**Background**

We are a contract laboratory that tests muscle treatments and builds its own test rigs. Clients want to see a treatment change how a muscle moves a body, beyond force traces. We need a biohybrid soft microrobot, driven by our C2C12 muscle cells, and the small bath in which field pulses drive it.

**Goals**

- Carries no wire or supply. Walks at 5 mm/s or more, swims from floor to surface, and holds and drags a 3.3 mm, 20 mg bead.
- At most 18 mm long uncurled.
- At least 15 mm of free run, in medium at least 12 mm deep; at most 25 ml per filling.
- A field of 3 to 4 V/cm at the robot.
- Clear view from one long side. Forceps reach in from above through at least 25 x 20 mm. Trials last up to 10 minutes in pre-warmed medium.

**Constraints**

- 50 sets a year, at about €300 each for materials and workshop time, without cell culture.
- The camera stage takes 60 x 50 x 50 mm and 50 g dry, lead excluded.
- Our generator gives bipolar pulses up to 24 V, 1 to 10 Hz, 1% duty. Its two-core lead ends in a JST PHR-2 plug. Plugging in takes 30 N and unplugging 15 N, with a hand on the bath. A tug on the lead must not reach the plug.
- Reusable parts that stand in medium are steamed at 121 °C; the rest is wiped with 70% ethanol.
- Medium stays in at 10° of tilt.
- The maker is a small instrument workshop beside a cell laboratory. It cannot make leak-proof joints in clear materials, and soft parts must leave their tooling in final shape.

The designer's answer:

## What a muscle this small can do

Medium feeds only the outer tissue, so I count on a working layer 0.1 mm deep. A band 3.1 mm wide then has 0.31 mm² at work. I assume 0.2 mN as its usual pull and 1.2 mN at most, or 0.6 to 3.9 kPa. These are estimates, and everything on the robot must bend within them.

The other load cases are the plug's 30 N down and 15 N up, steam at 121 °C, and 10° of tilt.

## Where the muscle goes, and how the bath is laid out

| Choice | Option | Verdict |
|---|---|---|
| Robot | Muscle strung between the tips of an arch | Long lever, but it closes the mouth that the bead must enter |
| | Muscle bonded inside the arch | Chosen: the mouth stays open |
| Spring | Soft elastomer, 100 kPa, just as thick | Closing on the bead takes over 2 mN; the muscle has 1.2 |
| | Hydrogel, 10 kPa | Chosen: about 0.5 mN |
| Plate gap | 39 mm, about the most that the 60 mm stage allows | About 4.3 V/cm at 24 V, a thin margin over the 4 asked |
| | 34 mm | Chosen: about 4.8 V/cm, with 21 mm of run |
| Tank | Borosilicate glass | About 13 g heavier, which breaks the 50 g limit |
| | Acrylic | Softens in steam |
| | Moulded polycarbonate | A tool of some €5,000 adds €100 to each set in the first year |
| | Milled polycarbonate | Chosen: no seam and no tool |

## The strip: one bend, no joints

The scaffold is 15 x 3.5 mm uncurled. Under most of the muscle it is 0.8 mm thick at its flanks, and it swells to 1.5 mm in the short limb and at the long foot. It is cast in its resting arch, about 11 mm long and 7 mm high, because the workshop cannot curl a flat gel later. The tips stand about 9 mm apart inside, so the bead enters freely. The legs are unequal, so that the feet should not slip equally and the strip should travel one way.

Four grooves, 0.3 wide, 0.5 deep and 12 mm long, key the muscle in. Their walls add 4 x 2 x 0.5 = 4 mm to a 3.1 mm bond line, which more than doubles it. The 0.5 mm ribs between them still fill and strip from a mould.

The muscle's belly is 0.4 mm thick over most of its length. Its working layer pulls 0.7 mm from the neutral layer. The bonded strip has EI of about 0.0028 N mm² in the bed. Summed along the belly, ds/EI is 3100 /(N mm), so 0.1 mN turns each half by 0.0001 x 0.7 x 3100 / 2 = 0.11 rad, or 6.2°.

| Motion | Bend in each half | Pull needed |
|---|---|---|
| Step | 12° | 0.19 mN |
| Swimming stroke | 30° | 0.48 mN |
| Closing on the bead | 33° | 0.53 mN |
| Full curl | 54° | 0.87 mN |

A step takes about 97% of the usual pull, too close to count as covered on an estimate. The rest needs strong twitches or a train of pulses at 10 Hz. In torque, the muscle gives 0.14 µN m usually and 0.84 at its peak. The scaffold is bearing and return spring in one.

At the usual pull the tips close by about 1.6 mm. Steps of 1.55 mm at 4 Hz make 6.2 mm/s if the feet don't slip back.

For swimming, weight matters more than force. The robot's 61 mm³ of gel at 1.03 g/cm³ would weigh about 14 µN in plain medium. Iodixanol brings the medium to within 0.005 g/cm³ of the gel and leaves 3 µN.

## Getting 4 V/cm out of 24 V

Two graphite plates, 10 mm wide and 3 mm thick, hang 34 mm apart. Graphite does not shed metal ions into the medium as steel would. The bath is about 67 Ω, including the crowding at the narrow plates. With 6.8 Ω in series and 2 V lost at the plates, the current is 22 / 73.8 = 0.30 A. Spread over 32 x 13 mm of medium at 1.5 S/m, that is 4.8 V/cm.

Each plate hangs by shoulders on a steel clamp, which set its foot 1.5 mm above the floor. A sprung ball presses it on the clamp's inner jaw with about 2.2 N. That fixes the gap, makes the contact and lets the plate be drawn out by hand. The clamp bears on a gold land on the board, so there are no loose wires.

The board carries the socket (2 A), a latching switch (1 A), the series resistor and a 10 kΩ bleeder. The two resistors are not drawn.

## Tank and lid

The bath is 44 x 32 mm inside and 20 mm deep. Filled to 13 mm, it holds 17.4 ml around the plates and leaves 7 mm of freeboard.

The lid is a U-shaped frame on three walls. It leaves 29 x 26.5 mm open over the robot and the front wall free for the camera. A 1.5 mm spigot locates it with 0.25 mm of play. It hangs 20 - 1.5 - 13 = 5.5 mm above the medium, which rises 4.5 mm in the worst corner at a diagonal tilt of 10°. Filled to 14.5 mm, the medium would reach 0.5 mm past the spigot's underside there, and might creep up the gap to the unsealed rim. Two M2.5 screws hold it with about 100 N each, against 15 N of unplugging.

The plug's 30 N lands over the back wall and inside the feet. The board spans a 4 mm relief there: 30 x 4 / 8 = 15 N mm on 4.4 x 1.2 mm net gives 14 MPa, which FR4 bears easily, as it breaks in bending at over 300 MPa. Unplugging lifts the board between the lid screws: 15 x 11.5 x 31.5 / 43 = 126 N mm on 9.75 x 1.2 mm net gives 54 MPa, still modest for FR4.

The lead is tied to an eye in a ledge along the tank's back, so a tug goes into the tank.

## Pieces and how they are made

| Piece | Material | Process and what it asks |
|---|---|---|
| Scaffold | PEGDA 700 and GelMA hydrogel | Moulded and light-cured; ribs thick enough to strip |
| Muscle | C2C12 cells in collagen, GelMA and basement-membrane gel | Cast on the scaffold, cultured for 14 days |
| Tank | Polycarbonate | Milled from one block, polished; 4.5 mm inside corners for the cutter |
| Lid | Polycarbonate | Milled from plate, polished |
| Board | FR4 | Etched, soldered, varnished except on the arms' lands |
| Clamps, 2 | Stainless steel 316 | Milled from flat bar |
| Plates, 2 | Graphite | Bought, cut to size |

Screws, wave washers, ball plungers, socket, switch and resistors are bought. The washers keep the clamps tight on their lands as the plastic settles. At 50 sets a year, only the two gels get moulds.

## Assembly and service

1. Mould the scaffold and cast the cell gel on it. While the tissue grows, two pins through the plain ends hold the arch 11.6 mm open.
2. Solder and varnish the board, lay it on the lid, and screw the clamps down through it. Turn in the plungers.
3. Steam the tank and plates, wipe the lid, and screw it on.
4. Push the plates in from above, fill the bath, and put in the robot with forceps.
5. Tie the lead, plug it in, and switch on.

The plates come out before the lid, which then lies flat on its spigot.

## Check against the brief

| Target | Verdict |
|---|---|
| Nothing carried on the robot; up to 18 mm long | Met: no wire or supply; 15 mm |
| Walk at 5 mm/s | To be tested; 6.2 expected without slip; if over 19% of each step is lost, the feet need more grip |
| Swim to the surface | To be tested; needs 0.48 mN, more than the usual 0.2, so a thinner bed is due if twitches stay weaker |
| Hold and drag the bead | To be tested; 0.53 mN, so only in a pulse train; how it steps with its limbs held shut has to be worked out |
| Run, depth, filling | Met: about 21 mm, 13 mm, 17.4 ml |
| 3 to 4 V/cm | To be tested; 4.8 worked out at 24 V, so about 16 to 20 V should give the range |
| View and access | Met: front wall clear; 29 x 26.5 mm open |
| 10-minute trials | To be tested; the open bath cools and evaporates; the drop in 10 minutes has to be calculated, and a warmed stage asked for if the twitch suffers |
| Stage envelope | Met: 54.4 x 42.5 x 43.7 mm, over plungers and released button |
| 50 g dry | Met: about 44 g; tank 15.5, lid 7.5, clamps 9.6, plates 4.1, board with its parts 3.1, screws, washers and plungers 4.4 |
| Generator and its plug | Met for plug and voltage: two-pole PH socket, 24 V; that the generator gives 0.30 A in a pulse is to be tested |
| Plug forces, tug on lead | To be tested at the solder joints and the tie; the board's stress is worked out above |
| Steam and ethanol | To be tested over repeated cycles; polycarbonate softens only near 145 °C, but steam embrittles it, so the tank's number of cycles must be set |
| 10° tilt | To be tested; medium rises 4.5 mm in the worst corner and stays 1 mm below the lid's spigot, but that 1 mm must also take the meniscus on the wall; if it can't, the spigot must be shorter |
| 50 sets at €300 | Not costed; served by milling from stock, bought plates and moulds for the gels only; materials and workshop hours must be added up before release |
| Workshop limits | Met: one-block tank, gels moulded in their arch |

These weak spots stay open:

- The pull is an estimate, and a step uses nearly all of its usual value. It must be measured on cultured strips; if it falls short, the scaffold must be thinner under the muscle.
- The tank's floor is only 1 mm thick over the channel between its feet. If steam warps it, the channel must be shallower.
- A tool laid across both clamps would draw up to 24 / 6.8 = 3.5 A in each pulse if the generator can supply it, above the switch's and socket's ratings. Metal stays off the clamps while the output is on, but only an insulating cover over them, not in the model yet, will close this.

design.py (build123d, millimetres) builds the pieces and their assembly, and ends with product, the parts list, where each made piece names the folder of its shop programs. Its other words: bodies: what moves as one, the first standing still; joins: how the copies of a body hold; joints: a tree, each at 0 in the pose drawn; cables: drawn only; order: each copy with the way it comes from, and how far; show: about six seconds of the product at work; slack: loose by nature, but captive; in_place: wound, tied or threaded where it sits; limbs: a latch, tab or flap that bends as part of its piece; yearly: how many are made in a year; spec: the ratings, loads, sizes and flows of such a product; turn: leaves its place by turning; drives: what moves each axis; tools: tool points with their payload; balances: it walks, flies, swims or balances.

FILE: design.py
"""Biohybrid bilayer microrobot in its stimulation bath.

A band of living muscle is grown in the hollow of a grooved hydrogel arch. Field pulses between two
carbon plates make it twitch and curl the strip; the scaffold springs back to the arch that it was cast in.
"""
import math
from functools import cache

from build123d import *


# Strip: it is symmetric about its middle plane, so that both feet stand level
LENGTH, WIDTH = 15, 3.5  # uncurled; the length runs along the edges of the scaffold's back
BED, CAMBER = 0.8, 0.05  # the scaffold under the muscle: its thickness at the flanks, and the rise of its back between them
BACK_R, FACE_R, TIP_R = 0.25, 0.17, 0.15  # edges of the back, of the seeding face and of the blunt ends
GROOVE_W, GROOVE_D, GROOVE_L = 0.3, 0.5, 12
GROOVES, GROOVE_PITCH = 4, 0.8  # the ribs between them are 0.5 thick, so that they fill and strip
GROOVE_FROM, GROOVE_TO = (LENGTH - GROOVE_L) / 2, (LENGTH + GROOVE_L) / 2
BELLY_W = 3.1  # the tissue draws in from the edges
BELLY_ROUND = 0.6  # radius of its flanks, as a share of its thickness
BELLY_TO, NOSE = 12, 0.4  # where the belly ends on the long limb; length of its rounded ends
STEP = 0.25  # between two sections of a loft
# The arch as cast and at rest between two twitches, one row each 1.5 mm from the short limb's tip: heading above level,
# thickness of the scaffold's flanks, rise of its back, and thickness of the muscle's belly. Both limbs swell to 1.5.
ARCH = [
    (72, 0.9, 0.1, 0.4),
    (71, BED, 0.7, 0.4),
    (49, BED, 0.55, 0.4),
    (17, BED, 0.2, 0.4),
    (-11, BED, CAMBER, 0.4),
    (-28, BED, CAMBER, 0.4),
    (-38, BED, CAMBER, 0.4),
    (-47, BED, CAMBER, 0.4),
    (-50, BED, 0.1, 0.55),
    (-51, 1.25, 0.25, 0.55),
    (-56, 1.3, 0.2, 0.55),
]
SHORT_ROOT, LONG_ROOT, NEUTRAL = 4.5, 9.75, 0.4  # the middle of the bend in each half of the belly; depth of the neutral layer

# Gels, swollen in medium at 37 C
SCAFFOLD_GEL, SCAFFOLD_KPA = "hydrogel of PEGDA 700 and GelMA", 10
MUSCLE_GEL, MUSCLE_KPA = "living C2C12 muscle in collagen, GelMA and basement-membrane gel", 3
GEL_DENSITY, TRIM = 1.03, 0.005  # g/cm3; iodixanol in the medium leaves the robot only so much denser than its bath
PIN_SPAN = 11.6  # while the tissue grows, two pins through the middles of the plain ends hold the arch this far open

# Tank: it is filled with 17.4 ml of culture medium around the plates, 13 deep, which is no piece
BATH_L, BATH_W, BATH_R = 44, 32, 4.5  # inside
WALL, RIM = 2.5, 22.5  # the rim keeps the medium in at a tilt of 10 degrees, and the lid clear of its meniscus
FLOOR, FOOT_H, FOOT_GAP, FOOT_R = 2.5, 1.5, 13, 0.5
TANK_L, TANK_W, TANK_R = BATH_L + 2 * WALL, BATH_W + 2 * WALL, BATH_R + WALL
BOSS_R, BOSS_Y, BOSS_BLEND = 3, 18, 4.5  # a post in each back corner takes a lid screw
BOSS_X = TANK_L / 2 - BOSS_R
HEEL_Y, HEEL_H = 24, 3.5  # a ledge along the back
EYE_D, EYE_Y = 3.5, 20.5  # the generator's lead is tied to the ledge here, so that a tug reaches neither plug nor lid
EDGE = 0.3  # chamfers and lead-ins

# Electrodes
GAP = 34  # face to face
PLATE_T, PLATE_W, PLATE_H = 3, 10, 35
HEAD_W, HEAD_R = 17, 1  # the plate hangs on its clamp by the shoulders of this head, which set its depth
PLATE_X, PLATE_Z = (GAP + PLATE_T) / 2, FLOOR + 1.5

# Lid: a frame screwed down on three walls, where it stays in use. The robot goes in by its opening
LID_T, LID_X, LID_BACK, LID_R = 6, 27, 22, 5
SEAT_D, SEAT_PLAY = 1.5, 0.25  # the spigot that locates it in the bath
ARM_X, ARM_Y, ARM_R = 14.5, -9.5, 2.5  # inner side and front end of each arm
BRIDGE_Y, BRIDGE_R = 10.5, 4.5  # front of the bridge between the arms
PASS_W = PLATE_T + 1  # slots that the plates hang through
RELIEF_X, RELIEF_L, RELIEF_W, RELIEF_D = -3, 22, 4, 3  # under the board's pins
LID_SCREW_D, LID_SCREW_PITCH, LID_SCREW_L, LID_SCREW_HOLE = 2.5, 0.45, 14, 2.9  # tightened to 0.05 N m, which gives 100 N each
THREAD_DEPTH, DRILL_DEPTH = 7.5, 9  # in the tank's posts
LID_SCREWS = [(side * BOSS_X, BOSS_Y) for side in (-1, 1)]

# Electrode clamp, about the plate's middle, +x outward
CLAMP_IN, CLAMP_OUT, CLAMP_L, CLAMP_H, CLAMP_R = 3.5, 7.5, 17, 5, 2
JAW_L, JAW_W = PLATE_W + 0.5, PLATE_T + 0.5  # room for a sawn plate
JAW_X = (JAW_W - PLATE_T) / 2  # the inner jaw sets the plate's face, and passes the current into it
SET_D, SET_PITCH, SET_L = 3, 0.5, 7  # a sprung ball in the set screw keeps the plate on that jaw, and lets it be drawn out by hand
BALL_D, BALL_STROKE, BALL_PRESSED = 1.5, 0.4, 0.2  # pressed in by half its stroke, it gives 2.2 N
SCREW_D, SCREW_PITCH, SCREW_L, SCREW_HOLE = 2, 0.4, 12, 2.4
WASHER_H = 0.5  # wave washers keep the screws tight, and the clamps on their lands, as the plastic settles
SCREW_X, SCREW_Y = 5, 4.5
SCREWS = [(sx * (PLATE_X + SCREW_X), sy * SCREW_Y) for sx in (-1, 1) for sy in (-1, 1)]

# Board
BOARD_T, BOARD_INSET = 1.2, 0.5  # it follows the lid's outline
LAND_Y = CLAMP_L / 2 + 0.5  # up to here the top of each arm is a gold land without mask or varnish, so that the clamp bears on metal
BOARD_HOLE, BOARD_LID_HOLE, SOCKET_HOLE, SWITCH_HOLE = 2.2, 2.7, 0.75, 0.9
SOCKET_X, SWITCH_X, PARTS_Y = -10, 3, 16.5  # a fingertip on the button clears the plug, and pushes down between the tank's feet
SOCKET_L, SOCKET_W, SOCKET_H, SOCKET_PITCH = 5.9, 4.5, 6, 2  # JST PH, two poles
SOCKET_OFF = 0.55  # from the pins to the middle of the shroud
SWITCH_W, SWITCH_H, SWITCH_PITCH = 8, 8, 5
STEM_L, STEM_W, CAP_D, CAP_H, CAP_TOP = 3, 2, 7, 3.3, 14  # the cap's top above the board, with the button out
BUTTON_TRAVEL, BUTTON_LOCK = 2.5, 1.5  # how far it can be pushed, and how far it stays in while the output is on
SOCKET_PINS, SWITCH_PINS = ([(k * pitch / 2, 0) for k in (-1, 1)] for pitch in (SOCKET_PITCH, SWITCH_PITCH))

BOARD_Z = RIM + LID_T
CLAMP_Z = BOARD_Z + BOARD_T
WASHER_Z = CLAMP_Z + CLAMP_H
SHOULDER_H = WASHER_Z - PLATE_Z  # from a plate's foot to its shoulders
ON_FLOOR = (Align.CENTER, Align.CENTER, Align.MIN)


def arch(s):
    """The row of ARCH at s along the back, on a smooth curve through the rows."""
    last = len(ARCH) - 1
    k = min(int(s / LENGTH * last), last - 1)
    t = s / LENGTH * last - k
    near = (ARCH[min(max(k + i, 0), last)] for i in (-1, 0, 1, 2))
    return [b + t * (c - a + t * (2 * a - 5 * b + 4 * c - d + t * (3 * (b - c) + d - a))) / 2 for a, b, c, d in zip(*near)]


@cache
def station(s):
    """The strip's section plane at s: origin between the edges of the back, x across, y out of the back."""
    headings = [math.radians(arch(s * (k + 0.5) / 200)[0]) for k in range(200)]
    at = Vector(sum(map(math.cos, headings)), 0, sum(map(math.sin, headings))) * (s / 200)
    return Plane(Pos(at) * Rot(0, -arch(s)[0], 0) * Plane.YZ.location)


def stations(start, end):
    return [start + k * STEP for k in range(round((end - start) / STEP) + 1)]


def band(s, width, top, bottom, bottom_r=0):
    """A section at s, between two depths under the back's edges."""
    with BuildSketch() as section:
        with Locations((0, -(top + bottom) / 2)):
            Rectangle(width, bottom - top)
        if bottom_r:
            fillet(section.vertices().group_by(Axis.Y)[0], bottom_r)
    return station(s) * section.face()


def scaffold_section(s):
    """A flat seeding face, two flanks and the cambered back."""
    flank, rise = arch(s)[1:3]
    with BuildSketch() as section:
        with BuildLine():
            Polyline((-WIDTH / 2, 0), (-WIDTH / 2, -flank), (WIDTH / 2, -flank), (WIDTH / 2, 0))
            ThreePointArc((WIDTH / 2, 0), (0, rise), (-WIDTH / 2, 0))
        make_face()
        fillet(section.vertices().group_by(Axis.Y)[0], FACE_R)
        fillet(section.vertices().group_by(Axis.Y)[-1], BACK_R)
    return station(s) * section.face()


def tongues(s, proud=0):
    """The sections of the grooves at s, which stand proud of the seeding face."""
    face = arch(s)[1]
    across = [station(s).x_dir * GROOVE_PITCH * (k - (GROOVES - 1) / 2) for k in range(GROOVES)]
    return [band(s, GROOVE_W, face - GROOVE_D, face + proud).translate(shift) for shift in across]


def belly_at(s):
    """How far the muscle stands off the seeding face at s."""
    into_nose = max(1 - min(s - GROOVE_FROM, BELLY_TO - s) / NOSE, 0)
    return arch(s)[3] * (1 - into_nose**2 / 2)


def muscle_section(s):
    """The belly at s with the tongues that key it into the grooves."""
    face, belly = arch(s)[1], belly_at(s)
    with BuildSketch() as section:
        with Locations((0, -face - belly / 2)):
            Rectangle(BELLY_W, belly)
        fillet(section.vertices().group_by(Axis.Y)[0], BELLY_ROUND * belly)
        with Locations((0, -face + GROOVE_D / 2)):
            with GridLocations(GROOVE_PITCH, 0, GROOVES, 1):
                Rectangle(GROOVE_W, GROOVE_D)
    return station(s) * section.face()


@cache
def strip():
    """The scaffold's outside, without grooves."""
    with BuildPart() as body:
        loft([scaffold_section(s) for s in stations(0, LENGTH)])
        for end in (0, LENGTH):
            fillet(body.faces().filter_by(station(end)).edges(), TIP_R)
    return body.part


def groove_sections():
    return zip(*(tongues(s, 0.2) for s in stations(GROOVE_FROM, GROOVE_TO)))


def make_scaffold():
    with BuildPart() as scaffold:
        add(strip())
        for groove in groove_sections():
            loft(groove, mode=Mode.SUBTRACT)
    return scaffold.part


def make_muscle():
    with BuildPart() as muscle:
        loft([muscle_section(s) for s in stations(GROOVE_FROM, BELLY_TO)])
        for tongue in zip(*(tongues(s) for s in stations(BELLY_TO, GROOVE_TO))):  # the bond runs on past the belly
            loft(tongue)
    return muscle.part


def mirrored(right):
    """An outline's corners as (x, y, radius), from those of its right half."""
    return right + [(-x, y, radius) for x, y, radius in reversed(right)]


def rounded(corners):
    with BuildSketch() as outline:
        Polygon(*[corner[:2] for corner in corners], align=None)
        for x, y, radius in corners:
            fillet(outline.vertices().sort_by_distance((x, y, 0))[0], radius)
    return outline.sketch


def heel_corners():
    return mirrored([(TANK_L / 2, -TANK_W / 2, TANK_R), (TANK_L / 2, HEEL_Y, BOSS_R)])


def wall_corners():
    """Each post runs into the back wall at 45 degrees."""
    x, y = BOSS_X - BOSS_R * math.tan(math.radians(45 / 2)), BOSS_Y + BOSS_R
    return mirrored([(TANK_L / 2, -TANK_W / 2, TANK_R), (TANK_L / 2, y, BOSS_R), (x, y, BOSS_R), (x - y + TANK_W / 2, TANK_W / 2, BOSS_BLEND)])


def make_tank():
    with BuildPart() as tank:
        extrude(rounded(wall_corners()), amount=RIM)
        extrude(rounded(heel_corners()), amount=HEEL_H)
        chamfer(tank.edges().group_by(Axis.Z)[0], EDGE)
        with BuildSketch(Plane.XY.offset(FLOOR)):
            RectangleRounded(BATH_L, BATH_W, BATH_R)
        extrude(amount=RIM, mode=Mode.SUBTRACT)
        chamfer(tank.edges().group_by(Axis.Z)[-1], EDGE)
        with BuildSketch(Plane.XZ):
            RectangleRounded(FOOT_GAP, 2 * FOOT_H, FOOT_R)  # between the feet
        extrude(amount=HEEL_Y, both=True, mode=Mode.SUBTRACT)
        with Locations((0, EYE_Y, HEEL_H)):
            Hole(EYE_D / 2, HEEL_H)
        with Locations(Pos(0, 0, RIM)), Locations(*LID_SCREWS):
            Hole(LID_SCREW_D / 2, THREAD_DEPTH)
            Hole((LID_SCREW_D - LID_SCREW_PITCH) / 2, DRILL_DEPTH)
    return tank.part


def lid_corners(inset=0):
    """Anticlockwise from the bridge's right end."""
    return mirrored([(ARM_X + inset, BRIDGE_Y + inset, BRIDGE_R + inset), (ARM_X + inset, ARM_Y + inset, ARM_R - inset),
                     (LID_X - inset, ARM_Y + inset, ARM_R - inset), (LID_X - inset, LID_BACK - inset, LID_R - inset)])


def spigot_corners():
    x, y = BATH_L / 2 - SEAT_PLAY, BATH_W / 2 - SEAT_PLAY
    return mirrored(lid_corners()[:2] + [(x, ARM_Y, ARM_R), (x, y, BATH_R - SEAT_PLAY)])


def slotted(corners):
    """An outline with the slots for the two plates."""
    with BuildSketch() as outline:
        add(rounded(corners))
        with GridLocations(2 * PLATE_X, 0, 2, 1):
            SlotCenterToCenter(PLATE_W, PASS_W, rotation=90, mode=Mode.SUBTRACT)
    return outline.sketch


def make_lid():
    """Its seat on the rim lies at z = 0."""
    with BuildPart() as lid:
        extrude(slotted(lid_corners()), amount=LID_T)
        extrude(slotted(spigot_corners()), amount=-SEAT_D)
        for side in (0, -1):
            chamfer(lid.faces().sort_by(Axis.Z)[side].outer_wire().edges(), EDGE)
        with BuildSketch(Plane.XY.offset(LID_T)):
            with Locations((RELIEF_X, PARTS_Y)):
                SlotOverall(RELIEF_L, RELIEF_W)
        extrude(amount=-RELIEF_D, mode=Mode.SUBTRACT)
        with Locations(*SCREWS):
            Hole(SCREW_D / 2)
        with Locations(*LID_SCREWS):
            Hole(LID_SCREW_HOLE / 2)
    return lid.part


def make_board():
    with BuildPart() as board:
        extrude(slotted(lid_corners(BOARD_INSET)), amount=BOARD_T)
        for places, hole in ((SCREWS, BOARD_HOLE), (LID_SCREWS, BOARD_LID_HOLE)):
            with Locations(*places):
                Hole(hole / 2)
        for x, pins, hole in ((SOCKET_X, SOCKET_PINS, SOCKET_HOLE), (SWITCH_X, SWITCH_PINS, SWITCH_HOLE)):
            with Locations((x, PARTS_Y)), Locations(*pins):
                Hole(hole / 2)
    return board.part


def make_electrode_clamp():
    with BuildPart() as clamp:
        with BuildSketch():
            with Locations(((CLAMP_OUT - CLAMP_IN) / 2, 0)):
                RectangleRounded(CLAMP_IN + CLAMP_OUT, CLAMP_L, CLAMP_R)
            with Locations((JAW_X, 0)):
                SlotCenterToCenter(JAW_L, JAW_W, rotation=90, mode=Mode.SUBTRACT)
        extrude(amount=CLAMP_H)
        chamfer(clamp.edges().group_by(Axis.Z)[-1], EDGE)
        with Locations((SCREW_X, -SCREW_Y), (SCREW_X, SCREW_Y)):
            Hole(SCREW_HOLE / 2)
        with BuildSketch(Plane.YZ):
            with Locations((0, CLAMP_H / 2)):
                Circle(SET_D / 2)
        extrude(amount=CLAMP_OUT, mode=Mode.SUBTRACT)
    return clamp.part


def make_electrode():
    with BuildPart() as electrode:
        with BuildSketch(Plane.YZ) as outline:
            Rectangle(PLATE_W, PLATE_H, align=ON_FLOOR[1:])
            with Locations((0, SHOULDER_H)):
                Rectangle(HEAD_W, PLATE_H - SHOULDER_H, align=ON_FLOOR[1:])
            fillet(outline.vertices().group_by(Axis.Y)[1].sort_by(Axis.X)[1:3], HEAD_R)
        extrude(amount=PLATE_T / 2, both=True)
        chamfer(electrode.edges().group_by(Axis.Z)[0], EDGE)  # it rides over the set screw's ball
    return electrode.part


def cap_screw(d, length, head, key):
    """ISO 4762."""
    with BuildPart() as screw:
        Cylinder(head / 2, d, align=ON_FLOOR)
        chamfer(screw.edges().sort_by(Axis.Z)[-1], 0.08 * d)
        with BuildSketch():
            Circle(d / 2)
        extrude(amount=-length)
        chamfer(screw.edges().sort_by(Axis.Z)[0], 0.12 * d)
        with BuildSketch(Plane.XY.offset(d)):
            RegularPolygon(key / 2, 6, major_radius=False)
        extrude(amount=-0.55 * d, mode=Mode.SUBTRACT)
    return screw.part


def wave_washer(d, bore):
    """DIN 137, at its fitted height."""
    with BuildPart() as washer:
        Cylinder(d / 2, WASHER_H, align=ON_FLOOR)
        Hole(bore / 2)
    return washer.part


def make_clamp_screw():
    return cap_screw(SCREW_D, SCREW_L, head=3.8, key=1.5)


def make_lid_screw():
    return cap_screw(LID_SCREW_D, LID_SCREW_L, head=4.5, key=2)


def make_wave_washer():
    return wave_washer(5, bore=2.2)


def make_lid_washer():
    return wave_washer(6, bore=2.7)


def make_set_screw():
    """The sleeve of a ball plunger; its nose lies at z = 0 and points to +z."""
    with BuildPart() as sleeve:
        with BuildSketch():
            Circle(SET_D / 2)
        extrude(amount=-SET_L)
        chamfer(sleeve.edges().filter_by(GeomType.CIRCLE), 0.24)
        Hole(0.45 * BALL_D, 0.1)  # rolled in, it keeps the ball
        with Locations((0, 0, -0.1)):
            Cylinder(BALL_D / 2 + 0.05, 0.6 * SET_L, align=(Align.CENTER, Align.CENTER, Align.MAX), mode=Mode.SUBTRACT)  # room for the spring
        with Locations((0, 0, -SET_L)):
            Box(SET_D, 0.4, 1, mode=Mode.SUBTRACT)
    return sleeve.part


def make_set_screw_ball():
    with BuildPart() as ball:
        with Locations((0, 0, BALL_STROKE - BALL_PRESSED - BALL_D / 2)):
            Sphere(BALL_D / 2)
    return ball.part


def make_socket():
    """JST B2B-PH-K: it mates with a PHR-2 plug, which the notch keys."""
    with BuildPart() as socket:
        with Locations((0, -SOCKET_OFF, 0)):
            Box(SOCKET_L, SOCKET_W, SOCKET_H, align=ON_FLOOR)
        with Locations((0, -SOCKET_OFF, 1.8)):
            Box(SOCKET_L - 1, SOCKET_W - 1, SOCKET_H, align=ON_FLOOR, mode=Mode.SUBTRACT)
        with Locations((0, SOCKET_W / 2 - SOCKET_OFF, 1.8)):
            Box(1, 2, SOCKET_H, align=ON_FLOOR, mode=Mode.SUBTRACT)
        with Locations((0, 0, -3.4)), Locations(*SOCKET_PINS):
            Box(0.5, 0.5, 8.7, align=ON_FLOOR)
    return socket.part


def make_switch_body():
    with BuildPart() as body:
        Box(SWITCH_W, SWITCH_W, SWITCH_H, align=ON_FLOOR)
        chamfer(body.edges().group_by(Axis.Z)[-1], EDGE)
        with Locations((0, 0, SWITCH_H)):
            Box(STEM_L + 0.2, STEM_W + 0.2, 2, mode=Mode.SUBTRACT)
        with Locations((0, 0, SWITCH_H - BUTTON_TRAVEL - 1.9)):
            Box(STEM_L + 1.2, STEM_W + 1.2, BUTTON_TRAVEL + 1.2, align=ON_FLOOR, mode=Mode.SUBTRACT)  # room for the stem's foot
        with Locations((0, 0, -1.25)), Locations(*SWITCH_PINS):
            Box(0.6, 0.3, 4.5)
    return body.part


def make_switch_button():
    """Drawn out; it is placed latched in."""
    with BuildPart() as button:
        with Locations((0, 0, CAP_TOP - CAP_H)):
            Cylinder(CAP_D / 2, CAP_H, align=ON_FLOOR)
        fillet(button.edges().sort_by(Axis.Z)[-1], 0.5)
        with Locations((0, 0, SWITCH_H - 1.75)):
            Box(STEM_L, STEM_W, CAP_TOP - SWITCH_H, align=ON_FLOOR)
            Box(STEM_L + 1, STEM_W + 1, 1, align=ON_FLOOR)  # foot, held under the body's lip
    return button.part


ROBOT = Vector(-5.3, 2, FLOOR - strip().bounding_box().min.Z)
ENDS = [Rot(0, 0, turn) * Pos(PLATE_X, 0, 0) for turn in (180, 0)]
NOSE_AT = Pos(PLATE_T / 2 + BALL_STROKE - BALL_PRESSED, 0, CLAMP_Z + CLAMP_H / 2) * Rot(0, -90, 0)

if __name__ == "__main__":
    electrode, clamp, set_screw, ball = make_electrode(), make_electrode_clamp(), make_set_screw(), make_set_screw_ball()
    clamp_screw, washer, lid_screw, lid_washer = make_clamp_screw(), make_wave_washer(), make_lid_screw(), make_lid_washer()
    assembly = Compound(children=[
        Pos(ROBOT) * make_scaffold(),  # Scaffold-1
        Pos(ROBOT) * make_muscle(),  # Muscle-1
        make_tank(),  # Tank-1
        Pos(0, 0, RIM) * make_lid(),  # Lid-1
        Pos(0, 0, BOARD_Z) * make_board(),  # Board-1
        Pos(SOCKET_X, PARTS_Y, CLAMP_Z) * make_socket(),  # Socket-1
        Pos(SWITCH_X, PARTS_Y, CLAMP_Z) * make_switch_body(),  # Switch body-1
        Pos(SWITCH_X, PARTS_Y, CLAMP_Z - BUTTON_LOCK) * make_switch_button(),  # Switch button-1
        *[end * Pos(0, 0, CLAMP_Z) * clamp for end in ENDS],  # Electrode clamp
        *[end * Pos(0, 0, PLATE_Z) * electrode for end in ENDS],  # Electrode
        *[end * NOSE_AT * set_screw for end in ENDS],  # Set screw
        *[end * NOSE_AT * ball for end in ENDS],  # Set screw ball
        *[Pos(x, y, WASHER_Z) * washer for x, y in SCREWS],  # Wave washer
        *[Pos(x, y, WASHER_Z + WASHER_H) * clamp_screw for x, y in SCREWS],  # Clamp screw
        *[Pos(x, y, CLAMP_Z) * lid_washer for x, y in LID_SCREWS],  # Lid washer
        *[Pos(x, y, CLAMP_Z + WASHER_H) * lid_screw for x, y in LID_SCREWS],  # Lid screw
    ])


def pivot(root):
    return station(root).from_local_coords((0, -NEUTRAL))


def limb(name, copy, root, side):
    """The part of a layer on one side of a root; a positive angle curls it."""
    xs = sorted((pivot(root).X, side * 2 * LENGTH))
    return {"name": name, "of": copy, "box": [[xs[0], -LENGTH, -LENGTH], [xs[1], LENGTH, LENGTH]],
            "at": ROBOT + pivot(root), "axis": [0, side, 0], "range": [0, FULL_CURL]}


def swing(way):
    return math.degrees(way / SWIM_ARM)


def pose(bend, pitch, rise, travel, seconds):
    bends = {f"{name} {layer}": bend for name in ROOTS for layer in LAYERS}
    return {"move": {**bends, "swim.turn": pitch, "swim.lean": swing(rise), "swim.tilt": swing(travel)}, "seconds": seconds}


def press(to):
    """One push on the button, which it leaves out (off) or latched in (on)."""
    return [{"move": {"output": at}, "seconds": 0.15} for at in (BUTTON_TRAVEL - BUTTON_LOCK, to)]


ROOTS = {"long": (LONG_ROOT, 1), "short": (SHORT_ROOT, -1)}
LAYERS = {"limb": "Scaffold-1", "muscle": "Muscle-1"}
PULL, MOST_PULL = 0.0002, 0.0012  # newtons, usual and at most, as in other muscles of these cells
PULL_ARM = 0.0007  # metres from the working fibres, in the belly's outer 0.1 mm, to the neutral layer
# The strip rests as cast, at 0; the muscle curls it, and the scaffold opens it again. Bonded, the two gels have EI = 0.0028 N mm2 in the
# bed, and ds / EI adds up to 3100 / (N mm) along the belly: 0.1 mN curls each root by 6.2 degrees. So the usual pull closes the tips
# by 1.6 mm, and the full stroke of 6.6 mm takes 0.9 mN, three quarters of the peak.
STEPPING, SWIMMING, FULL_CURL = 12, 30, 54  # at each root, at the height of a step, of a swimming stroke and of a jump
STANDING, STEP_PITCH, STEP_RISE = 17.1, 20.5, 0.8  # the pitch at which both feet are down; pitch and rise at the height of a step
STEPS, STRIDE = 4, 1.55  # at 4 Hz it walks 6.2 mm/s
LEAP, JUMP, SURFACE = 4, 5.1, 8.1  # rise at the end of a jump's twitch, at its top, and under 13 of medium
# Trimmed, the 61 mm3 of gel weigh 3 micronewtons in the bath; with the liquid that moves along, they sink 0.4 between two twitches at 3 Hz.
STROKES, SAG = 4, 0.4
WALKED, CLIMB, DRIFT = -STEPS * STRIDE, (SURFACE - SAG) / STROKES, 2  # where the walk ends; gain in height and along the tank at each stroke
TRAVEL, SWIM_ARM = [-10, 11], 500  # along the floor, from plate to plate
FOOT = ROBOT + station(LENGTH).from_local_coords((0, -arch(LENGTH)[1]))
# The limbs close behind the bead at 33 degrees. That takes 0.53 mN, so it grips in a train at 10 Hz, and not at the usual pull.
BEAD_D, BEAD_KG, BEAD_AT = 3.3, 0.00002, 6.5  # it holds the bead and drags it
GRIP = ROBOT + station(BEAD_AT).from_local_coords((0, -BED - belly_at(BEAD_AT) - BEAD_D / 2))
SWITCH = "self-locking push switch 8 x 8, 2 pins, 30 V 1 A, 2 N, round cap"
PLUNGER = "ball plunger M3 x 7, slot, stainless, with thread lock, 1.5 to 3 N"
STAINLESS = {"material": "stainless steel 316", "finish": "stainless steel"}
PLUG_AT = [SOCKET_X, PARTS_Y, CLAMP_Z + SOCKET_H]
UP = [0, 0, 1]

product = {
    "name": "Biohybrid bilayer microrobot",
    "yearly": 50,
    "pieces": {
        "Scaffold": {"folder": "scaffold", "material": "silicone", "grade": f"{SCAFFOLD_GEL}, {SCAFFOLD_KPA} kPa, {GEL_DENSITY} g/cm3",
                     "finish": "#9da3a8 translucent plastic"},
        "Muscle": {"folder": "muscle", "material": "silicone", "grade": f"{MUSCLE_GEL}, {MUSCLE_KPA} kPa, {GEL_DENSITY} g/cm3",
                   "finish": "white plastic"},
        # What the medium wets, the tank and the plates, is autoclaved apart; the lid with its varnished board is wiped with 70% ethanol.
        "Tank": {"folder": "tank", "material": "PC", "finish": "clear"},
        "Lid": {"folder": "lid", "material": "PC", "finish": "clear"},
        "Board": {"folder": "board", "material": "FR4", "finish": "green plastic"},
        "Electrode clamp": {"folder": "electrode_clamp", **STAINLESS},
        "Electrode": {"bought": "graphite plate electrode 35 x 10 x 3 with a T head, cut to size", "material": "graphite",
                      "finish": "black graphite", "grams": 2.05},
        "Clamp screw": {"bought": "ISO4762 M2x12", **STAINLESS},
        "Wave washer": {"bought": "DIN137 M2", **STAINLESS},
        "Lid screw": {"bought": "ISO4762 M2.5x14", **STAINLESS},
        "Lid washer": {"bought": "DIN137 M2.5", **STAINLESS},
        "Set screw": {"bought": PLUNGER, **STAINLESS, "grams": 0.29,
                      "threads": [{"male": True, "d": SET_D, "pitch": SET_PITCH, "from": [0, 0, -SET_L], "to": [0, 0, 0]}]},
        "Set screw ball": {"bought": PLUNGER, **STAINLESS, "grams": 0.014},
        "Socket": {"bought": "JST PH socket B2B-PH-K, 2 poles, 100 V 2 A", "material": "PA6", "finish": "white plastic", "grams": 0.1},
        "Switch body": {"bought": SWITCH, "material": "pa66", "finish": "black plastic", "grams": 0.84},
        "Switch button": {"bought": SWITCH, "material": "pom", "finish": "black plastic", "grams": 0.23},
    },
    "bodies": {"bath": ["Tank-1"], "robot": ["Scaffold-1", "Muscle-1"], "button": ["Switch button-1"]},
    "joins": [["Muscle-1", "Scaffold-1", "overmould"], ["Socket-1", "Board-1", "solder"], ["Switch body-1", "Board-1", "solder"],
              *[[f"Electrode-{k}", f"Electrode clamp-{k}", "rests"] for k in (1, 2)]],
    "joints": [
        {"name": "swim", "type": "ball", "on": "bath", "moves": "robot", "at": FOOT + (0, SWIM_ARM, 0), "axis": [0, -1, 0], "slack": True,
         "range": {"turn": [0, STEP_PITCH], "lean": [0, swing(SURFACE)], "tilt": [swing(end) for end in TRAVEL]}},
        {"name": "output", "type": "slide", "on": "bath", "moves": "button", "at": [SWITCH_X, PARTS_Y, CLAMP_Z + SWITCH_H],
         "axis": [0, 0, -1], "range": [-BUTTON_LOCK, BUTTON_TRAVEL - BUTTON_LOCK]},
    ],
    # The one continuous bend is gathered at two roots, one for each half of the belly. The bond and the tongues in the grooves
    # turn both layers of a limb as one, so each muscle limb always has the angle of its scaffold limb
    "limbs": [limb(f"{name} {layer}", copy, *root) for name, root in ROOTS.items() for layer, copy in LAYERS.items()],
    # The two halves of the one living muscle pull in series, so the same moment acts at both roots. The long limb with both its layers
    # asks 0.002 micronewton metres of it in the trimmed bath, and 0.38 in air, against 0.14 rated and 0.84 at the peak.
    "drives": [{"joint": f"{name} limb", "by": ["Muscle-1", f"{name} limb"], "rated": PULL * PULL_ARM, "peak": MOST_PULL * PULL_ARM, "speed": 600}
               for name in ROOTS],
    "tools": [{"on": "Scaffold-1", "at": GRIP, "payload_kg": BEAD_KG}],
    "balances": True,
    "order": [
        # The cell gel is poured on the scaffold and cultured there.
        {"group": "robot", "steps": [{"put": ["Scaffold-1"]}, {"put": ["Muscle-1"], "in_place": "poured"}]},
        {"group": "board", "steps": [{"put": ["Board-1"]}, {"put": ["Socket-1"], "from": UP, "travel": 10},
                                     {"put": ["Switch body-1", "Switch button-1"], "from": UP, "travel": 10}]},
        {"group": "lid", "steps": [
            {"put": ["Lid-1"]},
            {"put": ["@board"], "from": UP, "travel": 10},
            {"put": ["Electrode clamp-1", "Electrode clamp-2"], "from": UP, "travel": 15},
            *[{"put": [f"{name}-{k + 1}" for k in range(len(SCREWS))], "from": UP, "travel": 20} for name in ("Wave washer", "Clamp screw")],
            *[{"put": [f"Set screw-{k}", f"Set screw ball-{k}"], "from": [side, 0, 0], "travel": 10} for k, side in ((1, -1), (2, 1))]]},
        {"put": ["Tank-1"]},
        {"put": ["@lid"], "from": UP, "travel": 15},
        *[{"put": [f"{name}-1", f"{name}-2"], "from": UP, "travel": 20} for name in ("Lid washer", "Lid screw")],
        # The plates go in once the lid is fast, and come out before it: off the tank, it lies flat on its spigot.
        {"put": ["Electrode-1", "Electrode-2"], "from": UP, "travel": 40},
        {"put": ["@robot"], "from": UP, "travel": 45},
    ],
    # One rail: the pulse generator, in a cabinet of its own, gives bipolar pulses free of direct current,
    # 15 to 24 V and 0.18 to 0.30 A, at 1 to 10 Hz and 1% duty. Its lead is tied to the eye in the tank's ledge and ends in Socket-1.
    # Socket pin 2 > output switch (the stop) > R1, 6.8 ohm > right clamp and plate > medium, 67 ohm > left plate and clamp > pin 1.
    # With 2 V lost at the plates' faces that is 3 to 5 V/cm at the muscle. R2, 10 kohm, bleeds the plates when the switch is open.
    # Tracks, lands, clamps, plates and the medium carry the current: neither the lid nor the robot has a wire.
    "cables": [],
    "show": [
        pose(0, STANDING, 0, 0, 0.5),
        *[move for k in range(1, STEPS + 1)
          for move in (pose(STEPPING, STEP_PITCH, STEP_RISE, (0.5 - k) * STRIDE, 0.1), pose(0, STANDING, 0, -k * STRIDE, 0.15))],
        pose(FULL_CURL, STANDING, LEAP, WALKED, 0.15), pose(0, STANDING, JUMP, WALKED, 0.3), pose(0, STANDING, 0, WALKED, 1),
        *[move for k in range(1, STROKES + 1) for move in (pose(SWIMMING, STANDING, k * CLIMB + SAG, WALKED + (k - 0.5) * DRIFT, 0.11),
                                                           pose(0, STANDING, k * CLIMB, WALKED + k * DRIFT, 0.22))],
        *press(-BUTTON_LOCK), pose(0, STANDING, 0, WALKED + STROKES * DRIFT, 1.3),
        *press(0), pose(SWIMMING, STANDING / 2, LEAP, DRIFT, 0.15), pose(0, 0, 0, 0, 0.6),
    ],
    "spec": {"grams": 40, "volts": 24,  # the mass is an estimate: the robot's 0.06 g with the dry bath and its lid
             "loads": [{"on": "Socket-1", "newtons": 30, "way": [0, 0, -1], "at": PLUG_AT},  # plugging in
                       {"on": "Socket-1", "newtons": 15, "way": UP, "at": PLUG_AT}]},  # unplugging, with a hand on the tank
}
